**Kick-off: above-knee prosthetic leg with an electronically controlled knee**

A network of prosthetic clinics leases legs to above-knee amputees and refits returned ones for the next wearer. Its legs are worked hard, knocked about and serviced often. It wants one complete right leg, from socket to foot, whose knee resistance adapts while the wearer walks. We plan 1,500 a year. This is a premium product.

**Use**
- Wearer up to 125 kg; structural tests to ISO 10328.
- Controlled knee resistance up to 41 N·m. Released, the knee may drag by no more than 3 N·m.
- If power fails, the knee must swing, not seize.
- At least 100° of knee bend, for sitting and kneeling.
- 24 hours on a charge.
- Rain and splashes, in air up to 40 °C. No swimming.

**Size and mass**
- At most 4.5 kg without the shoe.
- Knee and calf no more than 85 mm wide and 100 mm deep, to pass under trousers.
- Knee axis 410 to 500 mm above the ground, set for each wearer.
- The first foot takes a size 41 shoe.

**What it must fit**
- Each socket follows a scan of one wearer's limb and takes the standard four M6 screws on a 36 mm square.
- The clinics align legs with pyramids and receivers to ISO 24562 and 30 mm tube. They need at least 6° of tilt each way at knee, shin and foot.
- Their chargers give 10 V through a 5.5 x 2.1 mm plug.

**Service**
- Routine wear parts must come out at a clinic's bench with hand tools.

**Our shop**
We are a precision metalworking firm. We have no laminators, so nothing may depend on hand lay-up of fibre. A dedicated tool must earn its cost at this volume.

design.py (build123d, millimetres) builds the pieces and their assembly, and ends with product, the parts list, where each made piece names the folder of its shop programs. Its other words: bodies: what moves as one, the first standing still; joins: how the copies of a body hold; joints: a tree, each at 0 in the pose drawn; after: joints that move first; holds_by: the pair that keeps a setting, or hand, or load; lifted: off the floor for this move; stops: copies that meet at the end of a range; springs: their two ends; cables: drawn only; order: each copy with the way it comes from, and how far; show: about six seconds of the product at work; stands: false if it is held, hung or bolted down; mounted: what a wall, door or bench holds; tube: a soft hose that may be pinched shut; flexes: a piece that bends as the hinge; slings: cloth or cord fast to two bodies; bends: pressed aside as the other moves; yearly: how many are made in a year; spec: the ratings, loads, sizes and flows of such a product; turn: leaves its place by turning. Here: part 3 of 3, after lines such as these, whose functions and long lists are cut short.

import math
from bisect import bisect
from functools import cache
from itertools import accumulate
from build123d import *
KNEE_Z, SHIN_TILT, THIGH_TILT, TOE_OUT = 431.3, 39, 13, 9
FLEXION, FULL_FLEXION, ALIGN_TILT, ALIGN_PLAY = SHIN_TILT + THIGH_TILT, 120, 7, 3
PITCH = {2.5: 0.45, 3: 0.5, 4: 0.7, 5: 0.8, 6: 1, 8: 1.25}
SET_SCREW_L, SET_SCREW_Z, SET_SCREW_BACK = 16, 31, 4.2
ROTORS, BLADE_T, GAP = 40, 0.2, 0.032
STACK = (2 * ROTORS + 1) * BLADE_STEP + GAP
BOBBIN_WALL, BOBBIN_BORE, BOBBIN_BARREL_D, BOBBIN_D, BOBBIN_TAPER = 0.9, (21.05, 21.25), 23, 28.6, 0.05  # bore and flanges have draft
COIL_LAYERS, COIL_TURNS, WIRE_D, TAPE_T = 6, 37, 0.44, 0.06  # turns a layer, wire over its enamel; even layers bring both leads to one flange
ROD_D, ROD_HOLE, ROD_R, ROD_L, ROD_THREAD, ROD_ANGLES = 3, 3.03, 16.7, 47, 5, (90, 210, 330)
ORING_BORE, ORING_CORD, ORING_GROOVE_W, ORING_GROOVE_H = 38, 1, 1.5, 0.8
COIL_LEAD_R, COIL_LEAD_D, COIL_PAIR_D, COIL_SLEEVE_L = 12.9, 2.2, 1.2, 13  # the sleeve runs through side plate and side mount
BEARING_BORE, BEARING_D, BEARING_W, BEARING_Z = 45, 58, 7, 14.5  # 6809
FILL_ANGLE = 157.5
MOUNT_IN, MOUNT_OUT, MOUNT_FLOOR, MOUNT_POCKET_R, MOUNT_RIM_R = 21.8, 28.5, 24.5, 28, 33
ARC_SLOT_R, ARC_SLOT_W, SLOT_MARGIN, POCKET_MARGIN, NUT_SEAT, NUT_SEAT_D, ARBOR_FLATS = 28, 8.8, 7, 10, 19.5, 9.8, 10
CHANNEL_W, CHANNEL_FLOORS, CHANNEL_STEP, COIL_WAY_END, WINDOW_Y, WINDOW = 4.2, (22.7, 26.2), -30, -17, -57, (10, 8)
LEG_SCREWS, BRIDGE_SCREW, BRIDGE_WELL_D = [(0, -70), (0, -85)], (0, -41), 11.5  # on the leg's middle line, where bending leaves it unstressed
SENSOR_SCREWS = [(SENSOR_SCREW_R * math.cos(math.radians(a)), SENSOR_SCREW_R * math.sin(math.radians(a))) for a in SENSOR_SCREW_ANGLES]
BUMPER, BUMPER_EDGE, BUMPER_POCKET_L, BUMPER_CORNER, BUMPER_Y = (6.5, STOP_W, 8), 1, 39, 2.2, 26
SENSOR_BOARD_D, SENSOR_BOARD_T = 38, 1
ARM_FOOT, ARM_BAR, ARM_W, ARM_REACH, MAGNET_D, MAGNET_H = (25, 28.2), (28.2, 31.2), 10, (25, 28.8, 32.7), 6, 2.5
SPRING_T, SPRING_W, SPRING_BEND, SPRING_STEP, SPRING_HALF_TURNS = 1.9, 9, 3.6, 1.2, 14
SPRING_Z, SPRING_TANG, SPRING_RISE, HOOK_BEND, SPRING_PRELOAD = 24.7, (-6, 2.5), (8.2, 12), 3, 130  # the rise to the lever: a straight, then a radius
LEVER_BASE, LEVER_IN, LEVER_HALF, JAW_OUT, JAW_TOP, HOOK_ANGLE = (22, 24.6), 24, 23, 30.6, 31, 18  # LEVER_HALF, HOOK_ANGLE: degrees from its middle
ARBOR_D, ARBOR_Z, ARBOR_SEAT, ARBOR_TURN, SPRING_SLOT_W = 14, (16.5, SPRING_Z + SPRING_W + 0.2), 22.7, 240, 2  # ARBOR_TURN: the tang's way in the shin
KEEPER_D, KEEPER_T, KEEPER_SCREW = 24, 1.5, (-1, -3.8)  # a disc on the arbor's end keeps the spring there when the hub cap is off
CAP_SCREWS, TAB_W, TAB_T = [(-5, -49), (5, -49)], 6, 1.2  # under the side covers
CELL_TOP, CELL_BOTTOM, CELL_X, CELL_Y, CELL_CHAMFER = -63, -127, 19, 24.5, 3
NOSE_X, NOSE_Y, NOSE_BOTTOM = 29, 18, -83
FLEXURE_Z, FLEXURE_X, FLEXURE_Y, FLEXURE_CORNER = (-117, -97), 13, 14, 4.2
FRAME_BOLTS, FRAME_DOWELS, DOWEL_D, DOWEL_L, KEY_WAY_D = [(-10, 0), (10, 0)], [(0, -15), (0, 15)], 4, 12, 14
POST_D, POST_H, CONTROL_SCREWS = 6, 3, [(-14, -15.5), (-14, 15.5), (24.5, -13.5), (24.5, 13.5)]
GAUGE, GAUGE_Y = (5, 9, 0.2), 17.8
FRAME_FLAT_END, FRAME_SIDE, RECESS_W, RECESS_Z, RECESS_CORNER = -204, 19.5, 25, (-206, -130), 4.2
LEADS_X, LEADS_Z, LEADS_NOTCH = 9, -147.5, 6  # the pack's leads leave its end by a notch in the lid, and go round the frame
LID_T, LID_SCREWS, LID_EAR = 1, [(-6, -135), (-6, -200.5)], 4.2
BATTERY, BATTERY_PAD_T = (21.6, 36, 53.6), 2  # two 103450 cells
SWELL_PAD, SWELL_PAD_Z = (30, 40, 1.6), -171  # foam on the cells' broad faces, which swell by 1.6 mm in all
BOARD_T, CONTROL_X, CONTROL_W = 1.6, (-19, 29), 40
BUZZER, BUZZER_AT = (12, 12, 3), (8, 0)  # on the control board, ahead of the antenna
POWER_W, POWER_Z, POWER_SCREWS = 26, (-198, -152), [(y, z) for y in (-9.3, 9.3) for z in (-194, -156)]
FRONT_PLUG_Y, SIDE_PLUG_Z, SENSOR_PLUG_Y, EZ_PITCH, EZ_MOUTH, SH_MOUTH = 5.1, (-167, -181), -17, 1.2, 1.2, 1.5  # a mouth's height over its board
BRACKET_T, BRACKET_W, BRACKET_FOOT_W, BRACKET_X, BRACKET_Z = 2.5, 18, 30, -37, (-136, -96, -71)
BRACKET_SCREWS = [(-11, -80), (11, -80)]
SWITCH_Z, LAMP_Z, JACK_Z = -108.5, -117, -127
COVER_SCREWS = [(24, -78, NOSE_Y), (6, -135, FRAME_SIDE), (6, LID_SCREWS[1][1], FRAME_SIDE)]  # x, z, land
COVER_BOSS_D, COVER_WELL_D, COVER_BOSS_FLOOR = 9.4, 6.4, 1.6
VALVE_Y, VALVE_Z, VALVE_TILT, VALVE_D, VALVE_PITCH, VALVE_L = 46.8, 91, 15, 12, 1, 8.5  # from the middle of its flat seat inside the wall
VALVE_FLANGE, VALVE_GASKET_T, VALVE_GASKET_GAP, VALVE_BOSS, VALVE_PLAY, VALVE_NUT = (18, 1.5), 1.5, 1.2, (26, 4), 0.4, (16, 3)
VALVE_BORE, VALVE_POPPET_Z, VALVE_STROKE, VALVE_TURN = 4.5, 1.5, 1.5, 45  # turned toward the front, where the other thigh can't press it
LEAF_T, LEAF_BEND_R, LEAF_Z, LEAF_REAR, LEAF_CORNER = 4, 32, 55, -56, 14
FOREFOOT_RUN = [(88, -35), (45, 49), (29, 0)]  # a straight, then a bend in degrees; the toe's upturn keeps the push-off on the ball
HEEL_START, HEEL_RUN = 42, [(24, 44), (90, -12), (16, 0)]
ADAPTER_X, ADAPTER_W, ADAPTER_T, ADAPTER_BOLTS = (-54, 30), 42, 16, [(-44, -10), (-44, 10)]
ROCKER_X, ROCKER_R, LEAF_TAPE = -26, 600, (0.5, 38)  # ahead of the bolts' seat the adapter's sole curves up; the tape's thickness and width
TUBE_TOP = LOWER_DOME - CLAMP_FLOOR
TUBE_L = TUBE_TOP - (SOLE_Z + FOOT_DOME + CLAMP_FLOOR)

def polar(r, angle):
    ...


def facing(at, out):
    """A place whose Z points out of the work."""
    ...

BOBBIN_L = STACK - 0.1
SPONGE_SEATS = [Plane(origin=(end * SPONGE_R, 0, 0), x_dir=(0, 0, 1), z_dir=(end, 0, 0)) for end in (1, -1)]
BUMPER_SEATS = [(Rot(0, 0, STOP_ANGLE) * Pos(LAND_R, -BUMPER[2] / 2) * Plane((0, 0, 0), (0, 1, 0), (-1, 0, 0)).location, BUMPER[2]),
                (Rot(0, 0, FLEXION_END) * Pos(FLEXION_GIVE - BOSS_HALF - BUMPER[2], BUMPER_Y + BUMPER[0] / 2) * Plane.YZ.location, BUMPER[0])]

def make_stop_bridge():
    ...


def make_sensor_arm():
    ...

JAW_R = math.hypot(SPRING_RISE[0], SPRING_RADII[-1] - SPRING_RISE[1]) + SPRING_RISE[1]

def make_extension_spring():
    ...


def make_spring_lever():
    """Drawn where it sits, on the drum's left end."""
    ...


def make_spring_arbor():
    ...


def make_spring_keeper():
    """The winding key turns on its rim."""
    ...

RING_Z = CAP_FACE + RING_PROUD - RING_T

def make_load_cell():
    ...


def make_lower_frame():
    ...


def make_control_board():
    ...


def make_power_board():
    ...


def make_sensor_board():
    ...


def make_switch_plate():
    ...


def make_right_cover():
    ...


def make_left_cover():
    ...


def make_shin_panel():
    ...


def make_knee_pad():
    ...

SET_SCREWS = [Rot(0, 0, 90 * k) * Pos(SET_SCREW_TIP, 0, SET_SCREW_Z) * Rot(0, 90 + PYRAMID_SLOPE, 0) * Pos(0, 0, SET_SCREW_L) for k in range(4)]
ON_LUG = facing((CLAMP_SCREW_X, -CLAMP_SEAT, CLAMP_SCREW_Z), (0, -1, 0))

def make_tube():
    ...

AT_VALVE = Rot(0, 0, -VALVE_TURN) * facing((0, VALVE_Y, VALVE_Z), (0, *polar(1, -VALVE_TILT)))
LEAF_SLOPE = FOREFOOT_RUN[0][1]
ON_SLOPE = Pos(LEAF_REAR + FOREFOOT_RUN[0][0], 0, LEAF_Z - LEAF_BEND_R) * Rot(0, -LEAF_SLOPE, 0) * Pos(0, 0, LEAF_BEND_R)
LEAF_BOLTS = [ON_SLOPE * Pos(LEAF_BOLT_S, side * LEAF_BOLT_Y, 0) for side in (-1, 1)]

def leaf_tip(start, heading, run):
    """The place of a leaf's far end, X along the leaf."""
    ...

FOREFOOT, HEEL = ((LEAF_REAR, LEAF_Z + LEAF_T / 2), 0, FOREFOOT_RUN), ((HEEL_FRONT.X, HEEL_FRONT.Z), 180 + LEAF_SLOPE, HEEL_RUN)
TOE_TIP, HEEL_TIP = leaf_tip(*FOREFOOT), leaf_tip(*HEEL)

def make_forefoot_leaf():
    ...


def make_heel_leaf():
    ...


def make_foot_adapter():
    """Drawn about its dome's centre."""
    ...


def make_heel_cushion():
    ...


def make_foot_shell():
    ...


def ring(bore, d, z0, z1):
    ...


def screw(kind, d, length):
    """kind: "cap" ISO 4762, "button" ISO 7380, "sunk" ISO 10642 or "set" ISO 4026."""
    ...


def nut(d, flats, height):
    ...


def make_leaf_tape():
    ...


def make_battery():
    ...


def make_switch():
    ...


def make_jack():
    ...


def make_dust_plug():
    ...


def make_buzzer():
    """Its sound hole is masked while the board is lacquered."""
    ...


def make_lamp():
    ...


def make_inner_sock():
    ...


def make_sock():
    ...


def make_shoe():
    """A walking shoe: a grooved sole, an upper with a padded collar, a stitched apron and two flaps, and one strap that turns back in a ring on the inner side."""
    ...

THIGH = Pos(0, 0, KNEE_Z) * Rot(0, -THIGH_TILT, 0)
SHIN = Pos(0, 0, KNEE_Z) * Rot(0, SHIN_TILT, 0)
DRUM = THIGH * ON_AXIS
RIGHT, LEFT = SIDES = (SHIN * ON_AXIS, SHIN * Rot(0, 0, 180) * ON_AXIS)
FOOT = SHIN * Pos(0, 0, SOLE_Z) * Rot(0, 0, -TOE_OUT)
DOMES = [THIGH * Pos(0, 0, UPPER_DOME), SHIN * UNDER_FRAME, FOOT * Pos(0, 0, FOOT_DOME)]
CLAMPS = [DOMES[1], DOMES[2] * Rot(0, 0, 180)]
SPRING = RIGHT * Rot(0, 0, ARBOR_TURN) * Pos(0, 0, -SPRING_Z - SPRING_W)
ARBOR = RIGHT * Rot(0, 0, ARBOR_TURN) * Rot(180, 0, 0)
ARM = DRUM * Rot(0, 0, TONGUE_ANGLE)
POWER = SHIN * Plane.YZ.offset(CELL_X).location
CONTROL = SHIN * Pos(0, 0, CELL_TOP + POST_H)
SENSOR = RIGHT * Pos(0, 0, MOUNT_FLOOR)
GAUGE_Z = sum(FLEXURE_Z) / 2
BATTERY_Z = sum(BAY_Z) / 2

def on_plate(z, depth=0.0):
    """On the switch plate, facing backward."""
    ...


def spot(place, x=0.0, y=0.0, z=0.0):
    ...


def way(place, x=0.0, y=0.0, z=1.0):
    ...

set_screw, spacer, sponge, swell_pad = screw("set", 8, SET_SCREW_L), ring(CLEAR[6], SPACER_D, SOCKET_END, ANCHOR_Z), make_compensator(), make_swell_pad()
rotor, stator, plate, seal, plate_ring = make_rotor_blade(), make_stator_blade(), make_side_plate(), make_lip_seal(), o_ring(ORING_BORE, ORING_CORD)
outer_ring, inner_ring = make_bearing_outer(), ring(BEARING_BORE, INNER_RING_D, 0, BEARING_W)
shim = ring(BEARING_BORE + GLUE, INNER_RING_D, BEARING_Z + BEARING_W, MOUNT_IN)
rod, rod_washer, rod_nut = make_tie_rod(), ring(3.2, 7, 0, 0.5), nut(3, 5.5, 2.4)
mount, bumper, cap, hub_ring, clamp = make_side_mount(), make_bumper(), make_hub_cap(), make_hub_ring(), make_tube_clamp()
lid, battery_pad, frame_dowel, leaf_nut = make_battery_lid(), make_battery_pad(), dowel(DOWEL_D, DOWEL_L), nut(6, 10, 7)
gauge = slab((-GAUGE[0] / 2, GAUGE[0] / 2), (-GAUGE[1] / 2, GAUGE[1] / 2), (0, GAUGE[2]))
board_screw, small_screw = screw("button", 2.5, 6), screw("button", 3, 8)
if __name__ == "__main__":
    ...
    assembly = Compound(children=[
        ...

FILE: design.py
        LEFT * Pos(0, -COIL_LEAD_R) * ring(COIL_PAIR_D + 0.1, COIL_LEAD_D, STACK / 2, STACK / 2 + COIL_SLEEVE_L),  # Lead sleeve-1
        *[side * seal for side in SIDES],  # Lip seal
        *[side * Pos(0, 0, STACK / 2 + ORING_GROOVE_H / 2) * plate_ring for side in SIDES],  # O-ring
        *[side * Pos(0, 0, BEARING_Z) * outer_ring for side in SIDES],  # Bearing outer ring
        *[side * Pos(0, 0, BEARING_Z) * inner_ring for side in SIDES],  # Bearing inner ring
        *[side * shim for side in SIDES],  # Bearing shim
        *[RIGHT * Pos(*polar(ROD_R, a)) * rod for a in ROD_ANGLES],  # Tie rod
        *[side * Pos(*polar(ROD_R, a), NUT_SEAT) * rod_washer for side in SIDES for a in ROD_ANGLES],  # Rod washer
        *[side * Pos(*polar(ROD_R, a), NUT_SEAT + 0.5) * rod_nut for side in SIDES for a in ROD_ANGLES],  # Rod nut
        *[side * mount for side in SIDES],  # Side mount
        RIGHT * make_stop_bridge(),  # Stop bridge-1
        RIGHT * BUMPER_SEATS[0][0] * Pos(-BUMPER[2] / 2, 0, BUMPER[0] / 2) * Rot(0, 90, 0) * bumper,  # Bumper-1
        RIGHT * BUMPER_SEATS[1][0] * bumper,  # Bumper-2
        *[side * Pos(*BRIDGE_SCREW, CHANNEL_FLOORS[1]) * screw("sunk", 5, 16) for side in SIDES],  # Bridge screw
        *[side * Pos(x, y, MOUNT_OUT) * screw("sunk", 6, 16) for side in SIDES for x, y in LEG_SCREWS],  # Leg screw
        SENSOR * make_sensor_board(),  # Sensor board-1
        ARM * make_sensor_arm(),  # Sensor arm-1
        ARM * Pos(0, 0, ARM_BAR[0]) * Solid.make_cylinder(MAGNET_D / 2, MAGNET_H),  # Sensor magnet-1
        SPRING * make_extension_spring(),  # Extension spring-1
        ARM * make_spring_lever(),  # Spring lever-1
        ARBOR * make_spring_arbor(),  # Spring arbor-1
        ARBOR * Pos(0, 0, ARBOR_Z[1]) * make_spring_keeper(),  # Spring keeper-1
        ARBOR * Pos(*KEEPER_SCREW, ARBOR_Z[1] + KEEPER_T) * screw("sunk", 3, 8),  # Keeper screw-1
        *[side * cap for side in SIDES],  # Hub cap
        *[side * Pos(x, y, MOUNT_OUT + TAB_T) * board_screw for side in SIDES for x, y in CAP_SCREWS],  # Cap screw
        *[side * Pos(0, 0, RING_Z) * hub_ring for side in SIDES],  # Hub ring
        SHIN * make_load_cell(),  # Load cell-1
        *[SHIN * Plane((end * CELL_X, y, GAUGE_Z), (0, 1, 0), (end, 0, 0)).location * gauge for end in (1, -1) for y in (-GAUGE_Y, GAUGE_Y)],  # Strain gauge
        SHIN * make_lower_frame(),  # Lower frame-1
        *[SHIN * Pos(x, y, CELL_BOTTOM - DOWEL_L / 2) * frame_dowel for x, y in FRAME_DOWELS],  # Frame dowel
        *[SHIN * Pos(x, y, FLEXURE_Z[0]) * screw("cap", 8, 20) for x, y in FRAME_BOLTS],  # Frame bolt
        SHIN * Pos(0, 0, BATTERY_Z) * make_battery(),  # Battery-1
        *[SHIN * Plane((end * BATTERY[0] / 2, 0, SWELL_PAD_Z), (0, 1, 0), (end, 0, 0)).location * swell_pad for end in (1, -1)],  # Swell pad
        *[RIGHT * Pos(0, 0, z) * battery_pad for z in (FRAME_SIDE - BATTERY_PAD_T, -FRAME_SIDE)],  # Battery pad
        *[RIGHT * Pos(0, 0, z) * lid for z in (FRAME_SIDE, -FRAME_SIDE - LID_T)],  # Battery lid
        *[SHIN * facing((x, side * (FRAME_SIDE + LID_T), z), (0, side, 0)) * small_screw for side in (-1, 1) for x, z in LID_SCREWS],  # Lid screw
        CONTROL * make_control_board(),  # Control board-1
        CONTROL * Pos(*BUZZER_AT, BOARD_T) * make_buzzer(),  # Buzzer-1
        POWER * make_power_board(),  # Power board-1
        *[CONTROL * Pos(x, y, BOARD_T) * board_screw for x, y in CONTROL_SCREWS],  # Board screw
        *[POWER * Pos(y, z, BOARD_T) * board_screw for y, z in POWER_SCREWS],  # Board screw
        *[SENSOR * Pos(x, y, SENSOR_BOARD_T) * board_screw for x, y in SENSOR_SCREWS],  # Board screw
        SHIN * make_switch_plate(),  # Switch plate-1
        *[SHIN * facing((-CELL_X - BRACKET_T, y, z), (-1, 0, 0)) * small_screw for y, z in BRACKET_SCREWS],  # Plate screw
        on_plate(SWITCH_Z) * make_switch(),  # Power switch-1
        on_plate(SWITCH_Z, BRACKET_T + 2) * nut(7, 10, 2),  # Switch nut-1
        on_plate(LAMP_Z, BRACKET_T + 1) * make_lamp(),  # Status lamp-1
        on_plate(JACK_Z) * make_jack(),  # Charging socket-1
        on_plate(JACK_Z, BRACKET_T + 4) * nut(8, 13, 4),  # Socket nut-1
        on_plate(JACK_Z) * make_dust_plug(),  # Dust plug-1
        SHIN * make_right_cover(),  # Right cover-1
        SHIN * make_left_cover(),  # Left cover-1
        *[SHIN * facing((x, side * (land + COVER_BOSS_FLOOR), z), (0, side, 0)) * small_screw for side in (-1, 1) for x, z, land in COVER_SCREWS],  # Cover screw
        SHIN * make_shin_panel(),  # Shin panel-1
        SHIN * make_knee_pad(),  # Knee pad-1
        *[at * clamp for at in CLAMPS],  # Tube clamp
        *[at * ON_LUG * screw("cap", 5, 20) for at in CLAMPS],  # Clamp screw
        SHIN * Pos(0, 0, TUBE_TOP - TUBE_L) * make_tube(),  # Tube-1
        DOMES[2] * make_foot_adapter(),  # Foot adapter-1
        DOMES[2] * make_leaf_tape(),  # Leaf tape-1
        FOOT * make_forefoot_leaf(),  # Forefoot leaf-1
        FOOT * make_heel_leaf(),  # Heel leaf-1
        FOOT * make_heel_cushion(),  # Heel cushion-1
        *[FOOT * facing((x, y, LEAF_Z), (0, 0, -1)) * screw("button", 8, 20) for x, y in ADAPTER_BOLTS],  # Foot bolt
        *[FOOT * at * facing((0, 0, -LEAF_T), (0, 0, -1)) * screw("button", 6, 16) for at in LEAF_BOLTS],  # Leaf bolt
        *[FOOT * at * Pos(0, 0, LEAF_T) * leaf_nut for at in LEAF_BOLTS],  # Leaf nut
        FOOT * make_foot_shell(),  # Foot shell-1
        SHIN * Rot(0, 0, -TOE_OUT) * make_inner_sock(),  # Inner sock-1
        FOOT * make_sock(),  # Sock-1
        FOOT * make_shoe(),  # Shoe-1
    ])


# ======== The product

def copies(name, last, first=1):
    return [f"{name}-{k}" for k in range(first, last + 1)]


def made(name, material, finish, **more):
    return {name: {"folder": name.lower().replace(" ", "_"), "material": material, "finish": finish, **more}}


def put(names, place=None, *direction, travel=60, **more):
    step = {"put": [names] if isinstance(names, str) else names, **more}
    return {**step, "from": way(place, *direction), "travel": travel} if place else step


def cable(d, finish, *corners):
    """A cable in the shin, from corner to corner with bends of three diameters' radius."""
    corners = [Vector(c) for c in corners]
    ways = [(b - a).normalized() for a, b in zip(corners, corners[1:])]
    points = [(corners[0], ways[0])]
    for corner, before, after in zip(corners[1:], ways, ways[1:]):
        reach = 3 * d * math.tan(math.radians(before.get_angle(after) / 2))
        points += [(corner - before * reach, before), (corner + after * reach, after)]
    points.append((corners[-1], ways[-1]))
    points = [p for p, last in zip(points, [None, *points]) if not last or (p[0] - last[0]).length > 0.5]
    return {"d": d, "finish": finish, "through": [["shin", spot(SHIN, *at), way(SHIN, *heading)] for at, heading in points]}


# Where the cables meet the boards' sockets, and the lane in front of the load cell
CONTROL_EZ, CONTROL_SH = (CELL_TOP + POST_H + BOARD_T + mouth for mouth in (EZ_MOUTH, SH_MOUTH))
POWER_EZ, POWER_SH = (CELL_X + BOARD_T + mouth for mouth in (EZ_MOUTH, SH_MOUTH))
CHANNEL_Y, LANE_X, EDGE_Y = CHANNEL_FLOORS[1] + 1.2, NOSE_X + 3.5, POWER_W / 2
ROUND_FRAME = [(LEADS_X, -23.5), (15.5, -21), (CELL_X + 1, -15.5), (CELL_X + 1, -10)]


def gauge_cable(end, side, lane):
    y, z = FRONT_PLUG_Y + 1.1 * (lane - 1.5), GAUGE_Z + 3
    through_window = [(-23, side * 11.5, -100), (24, side * 11.5, -100)] if end < 0 else []
    return cable(1, "white plastic", (end * (CELL_X + GAUGE[2]), side * GAUGE_Y, z), (end * 23, side * GAUGE_Y, z), *through_window,
                 (LANE_X, y, NOSE_BOTTOM - 4), (LANE_X, y, CONTROL_SH), (CONTROL_X[1], y, CONTROL_SH))


ALIGNMENTS = [("upper alignment", "socket", "drum", "socket", "Housing-1"), ("lower alignment", "shin", "tube", "tube", "Lower frame-1"),
              ("foot alignment", "tube", "ankle", "tube", "Foot adapter-1")]
BACKED_OFF = round(360 * SET_SCREW_BACK / PITCH[8])
SEAT_SCREWS = [at * place for at in DOMES for place in SET_SCREWS]
VALVE_NAME = "one-way air vent with push-button release for suction sockets, M12 x 1"
WEARER = 1230  # newtons: 125 kg on one leg
BALL_OF_FOOT = FOOT * leaf_tip(*FOREFOOT[:2], [FOREFOOT_RUN[0], (FOREFOOT_RUN[1][0], -LEAF_SLOPE)]) * Pos(1, 0, -LEAF_T / 2)
HEEL_STRIKE = FOOT * HEEL_TIP * Pos(-LEAF_CORNER, 0, LEAF_T / 2)

AHEAD, BEHIND, TO_LEFT, TO_RIGHT, ABOVE, BELOW = (1, 0, 0), (-1, 0, 0), (0, 1, 0), (0, -1, 0), (0, 0, 1), (0, 0, -1)


def set_screws(k):
    return [put(f"Set screw-{n + 1}", SEAT_SCREWS[n], *ABOVE, travel=20) for n in range(4 * k, 4 * k + 4)]


def sealed_plate(k):
    return [put(f"Side plate-{k + 1}"), put([f"Lip seal-{k + 1}", f"O-ring-{k + 1}"], SIDES[k], *BELOW, travel=15)]


product = {
    "name": "Above-knee prosthetic leg with a magnetorheological knee",
    "yearly": 1500,
    "pieces": {
        **made("Housing", "aluminium 7075-T6", "polished aluminium"),
        **made("Core", "mild steel S235", "steel"),
        **made("Side plate", "mild steel S235", "steel"),
        **made("Bobbin", "PBT-GF30", "black plastic"),
        **made("Inner spline", "titanium grade 2", "titanium"),
        **made("Compensator", "foam", "black foam"),  # closed-cell fluorocarbon sponge, which bears the oil
        **made("Rotor blade", "spring steel", "steel"),
        **made("Stator blade", "spring steel", "steel"),
        **made("Tie rod", "stainless steel 303", "stainless steel"),
        **made("Side mount", "aluminium 7075-T6", "polished aluminium"),
        **made("Stop bridge", "aluminium 7075-T6", "anodised aluminium"),
        **made("Bumper", "TPU", "#c9a227 rubber"),  # polyurethane, 70 Shore D
        **made("Sensor arm", "aluminium 6061-T6", "aluminium"),
        **made("Extension spring", "spring steel", "blackened steel"),
        **made("Spring lever", "alloy steel 42CrMo4", "blackened steel"),
        **made("Spring arbor", "stainless steel 303", "stainless steel"),
        **made("Spring keeper", "stainless steel 303", "stainless steel"),
        **made("Hub cap", "PC-ABS", "#141417 plastic"),
        **made("Hub ring", "aluminium 6061-T6", "polished aluminium"),
        **made("Load cell", "aluminium 7075-T6", "anodised aluminium"),
        **made("Lower frame", "aluminium 7075-T6", "anodised aluminium"),
        **made("Battery lid", "aluminium 5052-H32", "aluminium"),
        **made("Battery pad", "foam", "dark grey foam"),
        **made("Swell pad", "foam", "dark grey foam"),
        **made("Control board", "FR4", "green"),
        **made("Power board", "FR4", "green"),
        **made("Sensor board", "FR4", "green"),
        **made("Switch plate", "aluminium 5052-H32", "black anodised aluminium"),
        **made("Right cover", "PC-ABS", "#34312f plastic"),
        **made("Left cover", "PC-ABS", "#34312f plastic"),
        **made("Shin panel", "TPU", "#242120 plastic"),
        **made("Knee pad", "rubber", "#161616 rubber"),
        **made("Socket", "PA12", "#1b1b1e plastic"),
        **made("Anchor", "aluminium 6061-T6", "aluminium"),
        **made("Socket adapter", "aluminium 7075-T6", "anodised aluminium"),
        **made("Tube clamp", "aluminium 7075-T6", "polished aluminium"),
        **made("Tube", "aluminium 7075-T6", "anodised aluminium"),
        **made("Foot adapter", "aluminium 7075-T6", "anodised aluminium"),
        **made("Forefoot leaf", "spring steel", "black paint"),
        **made("Heel leaf", "spring steel", "black paint"),
        **made("Foot shell", "TPU", "#d9a97e plastic"),
        **made("Heel cushion", "rubber NR", "black rubber"),  # 60 Shore A
        "Leaf tape": {"bought": "self-adhesive polyester wear tape 38 x 0.5", "material": "PET", "finish": "white plastic", "grams": 1},
        "Liner": {"bought": "silicone suction liner with three seal rings, above-knee, 3 mm", "material": "silicone", "finish": "#b9b9b4 rubber"},
        "Suction valve": {"bought": VALVE_NAME, "material": "acetal (POM)", "finish": "black plastic", "grams": 3,
                          "threads": [{"male": True, "d": VALVE_D, "pitch": VALVE_PITCH, "from": [0, 0, 1], "to": [0, 0, VALVE_L]}]},
        "Release button": {"bought": VALVE_NAME, "material": "acetal (POM)", "finish": "grey plastic", "grams": 1},
        "Valve gasket": {"bought": "flat gasket 12 x 18 x 1.5", "material": "rubber EPDM", "finish": "black rubber", "grams": 0.3},
        "Valve nut": {"bought": "panel nut M12 x 1", "material": "brass C360", "finish": "nickel", "grams": 3,
                      "threads": [{"male": False, "d": VALVE_D, "pitch": VALVE_PITCH, "from": [0, 0, 0], "to": [0, 0, VALVE_NUT[1]]}]},
        "Anchor O-ring": {"bought": "ORING 61x3", "material": "rubber NBR"},
        "Socket spacer": {"bought": "compression limiter for M6, 6.6 x 10 x 5", "material": "stainless steel 303", "finish": "stainless steel"},  # the screws clamp metal, not plastic
        "Coil winding": {"bought": f"enamelled copper wire 0.4 mm, {COIL_LAYERS * COIL_TURNS} turns, taped, 2.45 ohms, 1.9 A", "material": "copper", "finish": "copper", "grams": 20},
        "Lead sleeve": {"bought": "silicone grommet sleeve 1.3 x 2.2 x 13", "material": "silicone", "finish": "#a8452c rubber", "grams": 0.1},
        "Lip seal": {"bought": "spring-energised PTFE lip seal 52 x 55 x 2.4", "material": "PTFE", "finish": "white plastic", "grams": 2},
        "O-ring": {"bought": "ORING 38x1", "material": "rubber FKM"},
        "Bearing outer ring": {"bought": "ball bearing 6809-2RS C3, 45 x 58 x 7, static rating at least 4 kN", "material": "bearing steel 100Cr6", "finish": "steel", "grams": 26},
        "Bearing inner ring": {"bought": "ball bearing 6809-2RS C3, 45 x 58 x 7, static rating at least 4 kN", "material": "bearing steel 100Cr6", "finish": "steel", "grams": 14},
        "Bearing shim": {"bought": "shim ring 45 x 49 x 0.3, from a set of 0.1 to 0.5", "material": "stainless spring steel 301", "finish": "stainless steel"},  # chosen for 0.05 of end play
        "Sensor magnet": {"bought": "MAGNET 6x2.5"},  # magnetised across its diameter
        "Strain gauge": {"bought": "encapsulated foil strain gauge, T rosette, 1000 ohms", "material": "PET", "finish": "#c8802a plastic", "grams": 0.1},
        "Battery": {"bought": "lithium-ion battery pack 7.4 V 1880 mAh (2 x 103450) with protection board and thermistor", "material": "PVC", "finish": "#2a56a8 plastic", "grams": 82},
        "Power switch": {"bought": "sealed latching push switch, sunk button, M7 bush, 30 V 3 A", "material": "PA6", "finish": "black plastic", "grams": 3,  # 4 mm under the covers' skin
                         "threads": [{"male": True, "d": 7, "pitch": 0.75, "from": [0, 0, 0], "to": [0, 0, -7]}]},
        "Switch nut": {"bought": "panel nut M7 x 0.75", "material": "brass C360", "finish": "nickel", "grams": 1,
                       "threads": [{"male": False, "d": 7, "pitch": 0.75, "from": [0, 0, 0], "to": [0, 0, 2]}]},
        "Buzzer": {"bought": "surface-mount piezo sounder 12 x 12 x 3, 4 kHz", "material": "PA6", "finish": "black plastic", "grams": 1},
        "Status lamp": {"bought": "LED 3"},
        "Charging socket": {"bought": "JACK 5.5x2.1"},
        "Socket nut": {"bought": "ISO4035 M8x1"},
        "Dust plug": {"bought": "silicone dust plug for a 5.5 mm socket", "material": "silicone", "finish": "black rubber", "grams": 0.2},
        "Inner sock": {"bought": "knitted polyethylene foot sock", "material": "fabric", "finish": "#121214 fabric", "grams": 20},
        "Sock": {"bought": "ankle sock", "material": "fabric", "finish": "#ece9ea fabric", "grams": 25},
        "Shoe": {"bought": "walking shoe with hook-and-loop strap, right, size 41", "material": "leather", "finish": "#101118 leather", "grams": 400},
        **{name: {"bought": size} for name, size in {
            "Socket screw": "ISO10642 M6x20", "Set screw": "ISO4026 M8x16", "Fill plug": "ISO4026 M4x4",
            "Rod washer": "ISO7089 M3", "Rod nut": "ISO4032 M3", "Bridge screw": "ISO10642 M5x16", "Leg screw": "ISO10642 M6x16",
            "Frame dowel": "ISO2338 4x12", "Frame bolt": "ISO4762 M8x20", "Lid screw": "ISO7380 M3x8", "Plate screw": "ISO7380 M3x8", "Cover screw": "ISO7380 M3x8",
            "Board screw": "ISO7380 M2.5x6", "Cap screw": "ISO7380 M2.5x6", "Keeper screw": "ISO10642 M3x8", "Clamp screw": "ISO4762 M5x20", "Foot bolt": "ISO7380 M8x20", "Leaf bolt": "ISO7380 M6x16", "Leaf nut": "ISO7040 M6"}.items()},
    },
    "bodies": {
        "socket": ["Socket-1", "Liner-1", "Suction valve-1", "Valve gasket-1", "Valve nut-1", "Anchor-1", "Anchor O-ring-1", "Socket adapter-1",
                   *copies("Socket spacer", 4), *copies("Socket screw", 4)],
        "release button": ["Release button-1"],
        "drum": ["Housing-1", "Fill plug-1", *copies("Stator blade", ROTORS + 1), *copies("Bearing outer ring", 2), "Sensor arm-1", "Sensor magnet-1", "Spring lever-1"],
        "shin": [*copies("Rotor blade", ROTORS), "Core-1", "Bobbin-1", "Coil winding-1", "Lead sleeve-1", "Inner spline-1", *copies("Tie rod", 3), *copies("Rod washer", 6), *copies("Rod nut", 6),
                 *[f"{name}-{k}" for k in (1, 2) for name in ("Compensator", "Side plate", "Lip seal", "O-ring", "Bearing inner ring", "Bearing shim", "Side mount", "Bumper", "Hub cap",
                                                              "Hub ring", "Frame dowel", "Frame bolt", "Swell pad", "Battery pad", "Battery lid", "Plate screw", "Bridge screw")],
                 *[f"{name}-{k}" for k in (1, 2, 3, 4) for name in ("Leg screw", "Strain gauge", "Lid screw", "Cap screw")],
                 *[f"{name}-1" for name in ("Stop bridge", "Sensor board", "Extension spring", "Spring arbor", "Spring keeper", "Keeper screw", "Load cell", "Lower frame", "Battery", "Control board", "Buzzer",
                                            "Power board", "Switch plate", "Power switch", "Switch nut", "Status lamp", "Charging socket", "Socket nut", "Dust plug", "Right cover",
                                            "Left cover", "Shin panel", "Knee pad")],
                 *copies("Board screw", 10), *copies("Cover screw", 6)],
        "tube": ["Tube-1", *copies("Tube clamp", 2), *copies("Clamp screw", 2), "Inner sock-1"],
        "ankle": ["Foot adapter-1", "Leaf tape-1", *copies("Foot bolt", 2)],
        "foot": ["Forefoot leaf-1", "Heel cushion-1", *copies("Leaf bolt", 2), *copies("Leaf nut", 2), "Foot shell-1", "Sock-1", "Shoe-1"],
        "heel": ["Heel leaf-1"],
        **{f"set screw {n}": [f"Set screw-{n}"] for n in range(1, 13)},
    },
    "joins": [
        ["Liner-1", "Socket-1", "press"],  # its rings press on the wall, and suction holds it
        *[[spacer, "Socket-1", "press"] for spacer in copies("Socket spacer", 4)],
        *[[name, "Housing-1", "glue"] for name in ("Sensor arm-1", "Spring lever-1")],  # a light retaining compound; each tongue stands on its pocket's floor
        *[[name, "Inner spline-1", "glue"] for name in (*copies("Tie rod", 3), *copies("Compensator", 2))],  # the rods are set in a jig, and can't spin
        *[[race, "Housing-1", "press"] for race in copies("Bearing outer ring", 2)],
        *[[f"Bearing inner ring-{k}", f"Side mount-{k}", "glue"] for k in (1, 2)],  # retaining compound, so that nothing is pressed through the balls
        *[[f"Lip seal-{k}", f"Side plate-{k}", "press"] for k in (1, 2)],
        *[[f"Hub cap-{k}", f"Side mount-{k}", "press"] for k in (1, 2)],  # the pegs place it, two screws hold it
        *[[f"Hub ring-{k}", f"Hub cap-{k}", "glue"] for k in (1, 2)],
        *[[name, "Stop bridge-1", "glue"] for name in ("Bumper-1", "Bumper-2", "Knee pad-1")],
        *[[gauge, "Load cell-1", "glue"] for gauge in copies("Strain gauge", 4)],
        *[[f"Frame dowel-{k}", "Lower frame-1", "press"] for k in (1, 2)],
        *[[f"Battery pad-{k}", f"Battery lid-{k}", "glue"] for k in (1, 2)],
        *[[pad, "Battery-1", "glue"] for pad in copies("Swell pad", 2)],
        ["Dust plug-1", "Charging socket-1", "press"], ["Foot shell-1", "Forefoot leaf-1", "press"],
        *[["Shin panel-1", cover, "snap"] for cover in ("Right cover-1", "Left cover-1")],
        *[[clamp, "Tube-1", "clamp"] for clamp in copies("Tube clamp", 2)],
        ["Coil winding-1", "Bobbin-1", "linked"], ["Lead sleeve-1", "Side plate-2", "glue"], ["Bobbin-1", "Core-1", "glue"],
        ["Sensor magnet-1", "Sensor arm-1", "glue"],
        ["Inner sock-1", "Tube clamp-1", "press"],  # an elastic cuff that grips the receiver
        ["Spring arbor-1", "Side mount-2", "glue"],  # retaining compound; the hexagon carries the torque
        ["Buzzer-1", "Control board-1", "glue"],  # soldered
        ["Status lamp-1", "Switch plate-1", "glue"], ["Leaf tape-1", "Foot adapter-1", "glue"], ["Heel cushion-1", "Forefoot leaf-1", "glue"],
    ],
    # The knee has no motor: the wearer's hip swings it, the brake resists with 41 N m, and the spring helps it straight.
    # The fluid, 3.3 ml of a third iron powder in synthetic oil, isn't drawn, and the blades, which float along their splines, stand evenly spaced
    "joints": [
        {"name": "knee", "type": "hinge", "on": "drum", "moves": "shin", "at": spot(SHIN), "axis": way(SHIN, *TO_LEFT), "range": [-FLEXION, FULL_FLEXION - FLEXION],
         "lifted": True},
        *[{"name": name, "type": "ball", "on": upper, "moves": lower, "at": spot(at), "axis": way(at),
           "range": {"tilt": [-ALIGN_TILT, ALIGN_TILT], "lean": [-ALIGN_TILT, ALIGN_TILT], "turn": [-ALIGN_PLAY, ALIGN_PLAY]},
           "after": {f"set screw {4 * k + n}": BACKED_OFF for n in (1, 2, 3, 4)}, "holds_by": [f"Set screw-{4 * k + 1}", pyramid]}
          for k, ((name, upper, lower, _, pyramid), at) in enumerate(zip(ALIGNMENTS, DOMES))],
        # The ankle has no pivot: the leaves bend along their length, 7 degrees at toe-off and 5 at heel strike, and shell and shoe bend with them.
        {"name": "ankle", "type": "hinge", "on": "ankle", "moves": "foot", "at": spot(FOOT, (ROCKER_X + ADAPTER_X[1]) / 2, 0, LEAF_Z + LEAF_T / 2), "axis": way(FOOT, *TO_LEFT),
         "range": [-7, 0], "flexes": "Forefoot leaf-1"},
        {"name": "heel", "type": "hinge", "on": "foot", "moves": "heel", "at": spot(FOOT * leaf_tip(*HEEL[:2], [(HEEL_RUN[0][0], HEEL_RUN[0][1] / 2)])), "axis": way(FOOT, *TO_LEFT),
         "range": [0, 5], "flexes": "Heel leaf-1"},
        {"name": "release", "type": "slide", "on": "socket", "moves": "release button", "at": spot(THIGH * AT_VALVE), "axis": way(THIGH * AT_VALVE, *BELOW), "range": [0, VALVE_STROKE]},
        *[{"name": f"set screw {n + 1}", "type": "screw", "on": ALIGNMENTS[n // 4][3], "moves": f"set screw {n + 1}", "at": spot(at), "axis": way(at),
           "pitch": PITCH[8], "range": [0, BACKED_OFF]} for n, at in enumerate(SEAT_SCREWS)],
    ],
    "stops": [{"joint": "knee", "at": -FLEXION, "between": ["Housing-1", "Bumper-1"]},
              {"joint": "knee", "at": FULL_FLEXION - FLEXION, "between": ["Housing-1", "Bumper-2"]},
              *[{"joint": "release", "at": at, "between": ["Suction valve-1", "Release button-1"]} for at in (0, VALVE_STROKE)]],
    "springs": [{"copy": "Extension spring-1", "from": ["shin", spot(SPRING, SPRING_TANG[0], 0, SPRING_W / 2)], "to": ["drum", spot(ARM * Rot(0, 0, HOOK_ANGLE), JAW_R - HOOK_BEND, HOOK_BEND, -SPRING_Z - SPRING_W / 2)]}],
    "bends": [["Foot shell-1", "Heel leaf-1"], ["Heel cushion-1", "Heel leaf-1"]],
    "slings": [["Inner sock-1", "tube", "foot"]],
    # Rails: 7.4 V from the battery through fuse F1 and the power switch, 1.9 A at full braking and 70 mA over a day; 3.3 V from the control board's regulator, 60 mA;
    # 10 V from the charging socket to the power board's charger, 0.5 A, which watches the pack's thermistor; 3% low and past the diode it is 9.3 V, and the charger starts at 8.9.
    # Brake coil: MOSFET H-bridge with a clamp diode, on J2; it is pulsed to 1.9 A, which takes 5.2 V cold and 6 V at 60 degrees. Its plugs and those of the supply bear 2 A.
    # Angle sensor: SPI on J3. Strain gauges: two bridges into INA333 amplifiers on J4. The prosthetist sets the knee up over Bluetooth.
    # Buzzer: two opposed controller pins; it sounds when the pack's voltage shows that a tenth of the charge is left.
    # Lamp: a controller pin, by way of the link. There is no stop button: without power the knee swings free.
    # No two sockets of one board are alike, so each lead fits only its own.
    # A cable of several cores is drawn as one
    "cables": [
        cable(COIL_PAIR_D, "red plastic", (0, BOBBIN_L / 2 - BOBBIN_WALL, -COIL_LEAD_R), (0, CHANNEL_FLOORS[0] + 0.9, -COIL_LEAD_R), (0, CHANNEL_FLOORS[0] + 0.9, CHANNEL_STEP + 3),
              (0, CHANNEL_Y, CHANNEL_STEP - 2), (0, CHANNEL_Y, CONTROL_EZ), (0, CONTROL_W / 2, CONTROL_EZ)),  # coil
        cable(1.8, "black plastic", (0, -MOUNT_FLOOR - SENSOR_BOARD_T - SH_MOUTH, SENSOR_PLUG_Y), (0, -MOUNT_FLOOR - SENSOR_BOARD_T - SH_MOUTH, -22), (0, -CHANNEL_Y, CHANNEL_STEP),
              (0, -CHANNEL_Y, CONTROL_SH), (0, -CONTROL_W / 2, CONTROL_SH)),  # angle sensor
        *[gauge_cable(end, side, lane) for lane, (end, side) in enumerate([(1, -1), (-1, -1), (-1, 1), (1, 1)])],
        cable(2, "black plastic", (POWER_EZ, -EDGE_Y, SIDE_PLUG_Z[1]), (POWER_EZ, -19, SIDE_PLUG_Z[1]), (POWER_EZ, -19, -140), (LANE_X + 3, -FRONT_PLUG_Y, -100),
              (LANE_X + 3, -FRONT_PLUG_Y, CONTROL_EZ), (CONTROL_X[1], -FRONT_PLUG_Y, CONTROL_EZ)),  # link between the boards
        *[cable(1, f"{colour} plastic", (LEADS_X, -BATTERY[1] / 2, LEADS_Z + y), *[(*corner, LEADS_Z + y) for corner in ROUND_FRAME], (POWER_EZ, y, LEADS_Z + y), (POWER_EZ, y, POWER_Z[1]))
          for colour, y in (("red", EZ_PITCH), ("black", 0), ("yellow", -EZ_PITCH))],  # battery: plus, minus, thermistor
        cable(1.4, "red plastic", (POWER_EZ, EDGE_Y, SIDE_PLUG_Z[0]), (POWER_EZ, 17.2, SIDE_PLUG_Z[0]), (POWER_EZ, 17.2, -142), (POWER_EZ, 9.5, -127), (POWER_EZ, 9.5, SWITCH_Z + 1),
              (-4, 9.5, SWITCH_Z + 1), (-15, 0, SWITCH_Z), (BRACKET_X + BRACKET_T + 14, 0, SWITCH_Z)),  # power switch
        cable(1.4, "black plastic", (POWER_SH, EDGE_Y, SIDE_PLUG_Z[1]), (POWER_SH, 19, SIDE_PLUG_Z[1]), (POWER_EZ, 19, -140), (POWER_EZ, 12, -126), (POWER_EZ, 12, -112),
              (-24.5, 12, -112), (-24.5, 12, JACK_Z), (-24.5, 3.3, JACK_Z)),  # charging socket
        *[cable(0.8, f"{colour} plastic", (POWER_SH, -EDGE_Y, SIDE_PLUG_Z[0] - d), (POWER_SH, -16.6 - d, SIDE_PLUG_Z[0] - d), (POWER_SH, -16.6 - d, -142), (POWER_SH, -10 - d, -127),
                (POWER_SH, -10 - d, -113), (-18, -10 - d, -113), (-25, -2 * d, LAMP_Z), (BRACKET_X + BRACKET_T + 5, -2 * d, LAMP_Z)) for colour, d in (("green", -0.5), ("black", 0.5))],  # lamp
    ],
    # Every screw and nut in metal goes in with medium threadlocker. Sealant closes the fill plug.
    # The boards are lacquered, and the gauges are covered with silicone once they are wired: the knee bears splashes, not immersion.
    # Battery and power board lie under the covers, sensor board and spring under the hub caps; four leg screws part frame and control board from the brake,
    # and the bridge with its bumpers then slides off the legs.
    "order": [
        {"group": "coil", "steps": [put("Bobbin-1"), put("Coil winding-1", in_place="wound")]},
        {"group": "spline", "steps": [put("Inner spline-1"), put(copies("Tie rod", 3), RIGHT, *ABOVE),
                                      *[put(f"Compensator-{k + 1}", RIGHT * seat.location, *ABOVE, travel=10) for k, seat in enumerate(SPONGE_SEATS)]]},
        {"group": "core", "steps": [*sealed_plate(1), put("Lead sleeve-1", LEFT, *ABOVE, travel=15), put("Core-1", RIGHT, *ABOVE), put("@coil", RIGHT, *ABOVE), put("@spline", RIGHT, *ABOVE)]},
        {"group": "end plate", "steps": sealed_plate(0)},
        {"group": "bridge", "steps": [put("Stop bridge-1"), *[put(f"Bumper-{k + 1}", RIGHT * seat, *ABOVE, travel=15) for k, (seat, _) in enumerate(BUMPER_SEATS)]]},
        *[{"group": f"mount {k + 1}", "steps": [put(f"Side mount-{k + 1}"), put(f"Bearing shim-{k + 1}", side, *BELOW, travel=15)]} for k, side in enumerate(SIDES)],
        {"group": "pack", "steps": [put("Battery-1"), put("Swell pad-1", SHIN, *AHEAD, travel=10), put("Swell pad-2", SHIN, *BEHIND, travel=10)]},
        *[{"group": f"cap {k + 1}", "steps": [put(f"Hub cap-{k + 1}"), put(f"Hub ring-{k + 1}", side, *ABOVE, travel=10)]} for k, side in enumerate(SIDES)],
        *[{"group": f"lid {k + 1}", "steps": [put(f"Battery lid-{k + 1}"), put(f"Battery pad-{k + 1}", side, *BELOW, travel=10)]} for k, side in enumerate(SIDES)],
        {"group": "arm", "steps": [put("Sensor arm-1"), put("Sensor magnet-1", RIGHT, *BELOW, travel=10)]},
        {"group": "control", "steps": [put("Control board-1"), put("Buzzer-1", SHIN, *ABOVE, travel=10)]},
        {"group": "switches", "steps": [put("Switch plate-1"), *[step for unit, its_nut in (("Charging socket-1", "Socket nut-1"), ("Power switch-1", "Switch nut-1"))
                                                                 for step in (put(unit, SHIN, *BEHIND, travel=20), put(its_nut, SHIN, *AHEAD, travel=20))],
                                        put("Status lamp-1", SHIN, *AHEAD, travel=20), put("Dust plug-1", SHIN, *BEHIND, travel=10)]},
        {"group": "frame", "steps": [
            put("Lower frame-1"), put(copies("Frame dowel", 2), SHIN, *ABOVE, travel=15), put("Load cell-1", SHIN, *ABOVE, travel=20),
            put(copies("Frame bolt", 2), SHIN, *ABOVE, travel=85), put(copies("Strain gauge", 2), SHIN, *AHEAD, travel=15), put(copies("Strain gauge", 4, 3), SHIN, *BEHIND, travel=15),
            put("@control", SHIN, *ABOVE, travel=15), put(copies("Board screw", 4), SHIN, *ABOVE, travel=15),
            put("Power board-1", SHIN, *AHEAD, travel=15), put(copies("Board screw", 8, 5), SHIN, *AHEAD, travel=15),
            put("@lid 2", LEFT, *ABOVE, travel=15), put(copies("Lid screw", 4, 3), LEFT, *ABOVE, travel=15), put("@pack", RIGHT, *ABOVE),
            put("@lid 1", RIGHT, *ABOVE, travel=15), put(copies("Lid screw", 2), RIGHT, *ABOVE, travel=15),
            put("@switches", SHIN, *BEHIND, travel=20), put(copies("Plate screw", 2), SHIN, *BEHIND, travel=25)]},
        {"group": "foot", "steps": [
            put("Foot adapter-1"), put("Leaf tape-1", FOOT, *BELOW, travel=10), put("Forefoot leaf-1", FOOT, *BELOW, travel=20), put(copies("Foot bolt", 2), FOOT, *BELOW, travel=30),
            put("Heel cushion-1", FOOT, *BELOW, travel=20), put("Heel leaf-1", FOOT * ON_SLOPE, *BELOW, travel=30), put(copies("Leaf bolt", 2), FOOT * ON_SLOPE, *BELOW, travel=25),
            put(copies("Leaf nut", 2), FOOT * ON_SLOPE, *ABOVE, travel=15)]},
        {"group": "pylon", "steps": [
            put("Tube-1"), *[step for k, at in enumerate(CLAMPS) for step in (put(f"Tube clamp-{k + 1}", at, *BELOW, travel=30), put(f"Clamp screw-{k + 1}", at, *TO_RIGHT, travel=20))]]},
        {"group": "anchor", "steps": [put("Anchor-1"), put("Anchor O-ring-1", THIGH, *BELOW, travel=15)]},
        {"group": "valve", "steps": [put(["Suction valve-1", "Release button-1"]), put("Valve gasket-1", THIGH * AT_VALVE, *ABOVE, travel=20)]},
        {"group": "socket", "steps": [
            put("Socket-1"), put("@anchor", THIGH, *ABOVE, travel=290), put(copies("Socket spacer", 4), THIGH, *BELOW, travel=10),
            put("@valve", path=[way(THIGH * AT_VALVE, z=-25), way(THIGH, z=260)]), put("Valve nut-1", THIGH * AT_VALVE, *ABOVE, travel=15),
            put("Socket adapter-1", THIGH, *BELOW, travel=15), put(copies("Socket screw", 4), THIGH, *BELOW, travel=40), put("Liner-1", THIGH, *ABOVE, travel=280)]},
        put("Housing-1"), put("@core", LEFT, *ABOVE),
        *[put(f"{('Stator', 'Rotor')[k % 2]} blade-{k // 2 + 1}", RIGHT, *ABOVE, travel=35) for k in range(2 * ROTORS + 1)],
        put("@end plate", RIGHT, *ABOVE, travel=20),
        *[put([f"Bearing outer ring-{k + 1}", f"Bearing inner ring-{k + 1}"], side, *ABOVE, travel=20) for k, side in enumerate(SIDES)],
        put("@mount 2", LEFT, *ABOVE, travel=20), put("@mount 1", RIGHT, *ABOVE, travel=20),
        *[put(copies(name, 3 * k + 3, 3 * k + 1), side, *ABOVE, travel=20) for name in ("Rod washer", "Rod nut") for k, side in enumerate(SIDES)],
        put("Fill plug-1", DRUM, *polar(1, FILL_ANGLE), 0, travel=10),  # the brake is clamped shut first, and then filled under vacuum
        put("@bridge", SHIN, *BELOW, travel=75), *[put(f"Bridge screw-{k + 1}", side, *ABOVE, travel=20) for k, side in enumerate(SIDES)],
        put("@frame", SHIN, *BELOW), *[put(copies("Leg screw", 2 * k + 2, 2 * k + 1), side, *ABOVE, travel=20) for k, side in enumerate(SIDES)],
        *[put(names, LEFT, *ABOVE, travel=20) for names in (["Spring arbor-1", "Spring lever-1"], "Extension spring-1", "Spring keeper-1", "Keeper screw-1")],
        *[put(names, RIGHT, *ABOVE, travel=20) for names in ("Sensor board-1", copies("Board screw", 10, 9), "@arm")],
        put("Knee pad-1", SHIN, *AHEAD, travel=30),
        *[put(names, side, *ABOVE, travel=45) for k, side in enumerate(SIDES)
          for names in (f"@cap {k + 1}", copies("Cap screw", 2 * k + 2, 2 * k + 1), ("Right cover-1", "Left cover-1")[k], copies("Cover screw", 3 * k + 3, 3 * k + 1))],
        put("Shin panel-1", SHIN, *AHEAD, travel=70),
        put("@pylon", SHIN, *BELOW, travel=30), *set_screws(1), put("@foot", SHIN, *BELOW, travel=30), *set_screws(2),
        put("@socket", THIGH, *ABOVE, travel=30), *set_screws(0),
        put("Inner sock-1", along="Tube clamp-1"), put("Foot shell-1", along="Forefoot leaf-1"), put("Sock-1", along="Foot shell-1"), put("Shoe-1", along="Sock-1"),
    ],
    "show": [{"move": {"knee": 65 - FLEXION}, "seconds": 0.6}, {"move": {"knee": -FLEXION}, "seconds": 1.2}, {"move": {"heel": 5}, "seconds": 0.4},
             {"move": {"knee": 20 - FLEXION, "heel": 0, "ankle": -7}, "seconds": 0.8}, {"move": {"knee": FULL_FLEXION - FLEXION, "ankle": 0}, "seconds": 1.8}, {"move": {"knee": 0}, "seconds": 1.2}],
    "stands": False,
    "mounted": ["Socket-1"],
    "spec": {"grams": 4000, "volts": 7.4, "run_hours": 24, "mates": [["Socket adapter-1", "holes 36"]],
             "loads": [{"on": "Foot adapter-1", "newtons": WEARER, "way": way(SHIN, *ABOVE)}, {"on": "Forefoot leaf-1", "newtons": WEARER, "way": way(SHIN, *ABOVE), "at": spot(BALL_OF_FOOT)},
                       {"on": "Heel leaf-1", "newtons": WEARER, "way": way(SHIN, *ABOVE), "at": spot(HEEL_STRIKE)}, {"joint": "knee", "newton_metres": 41},
                       {"on": "Switch plate-1", "newtons": 50, "way": way(SHIN, *AHEAD), "at": spot(on_plate(JACK_Z), y=5)}]},
}
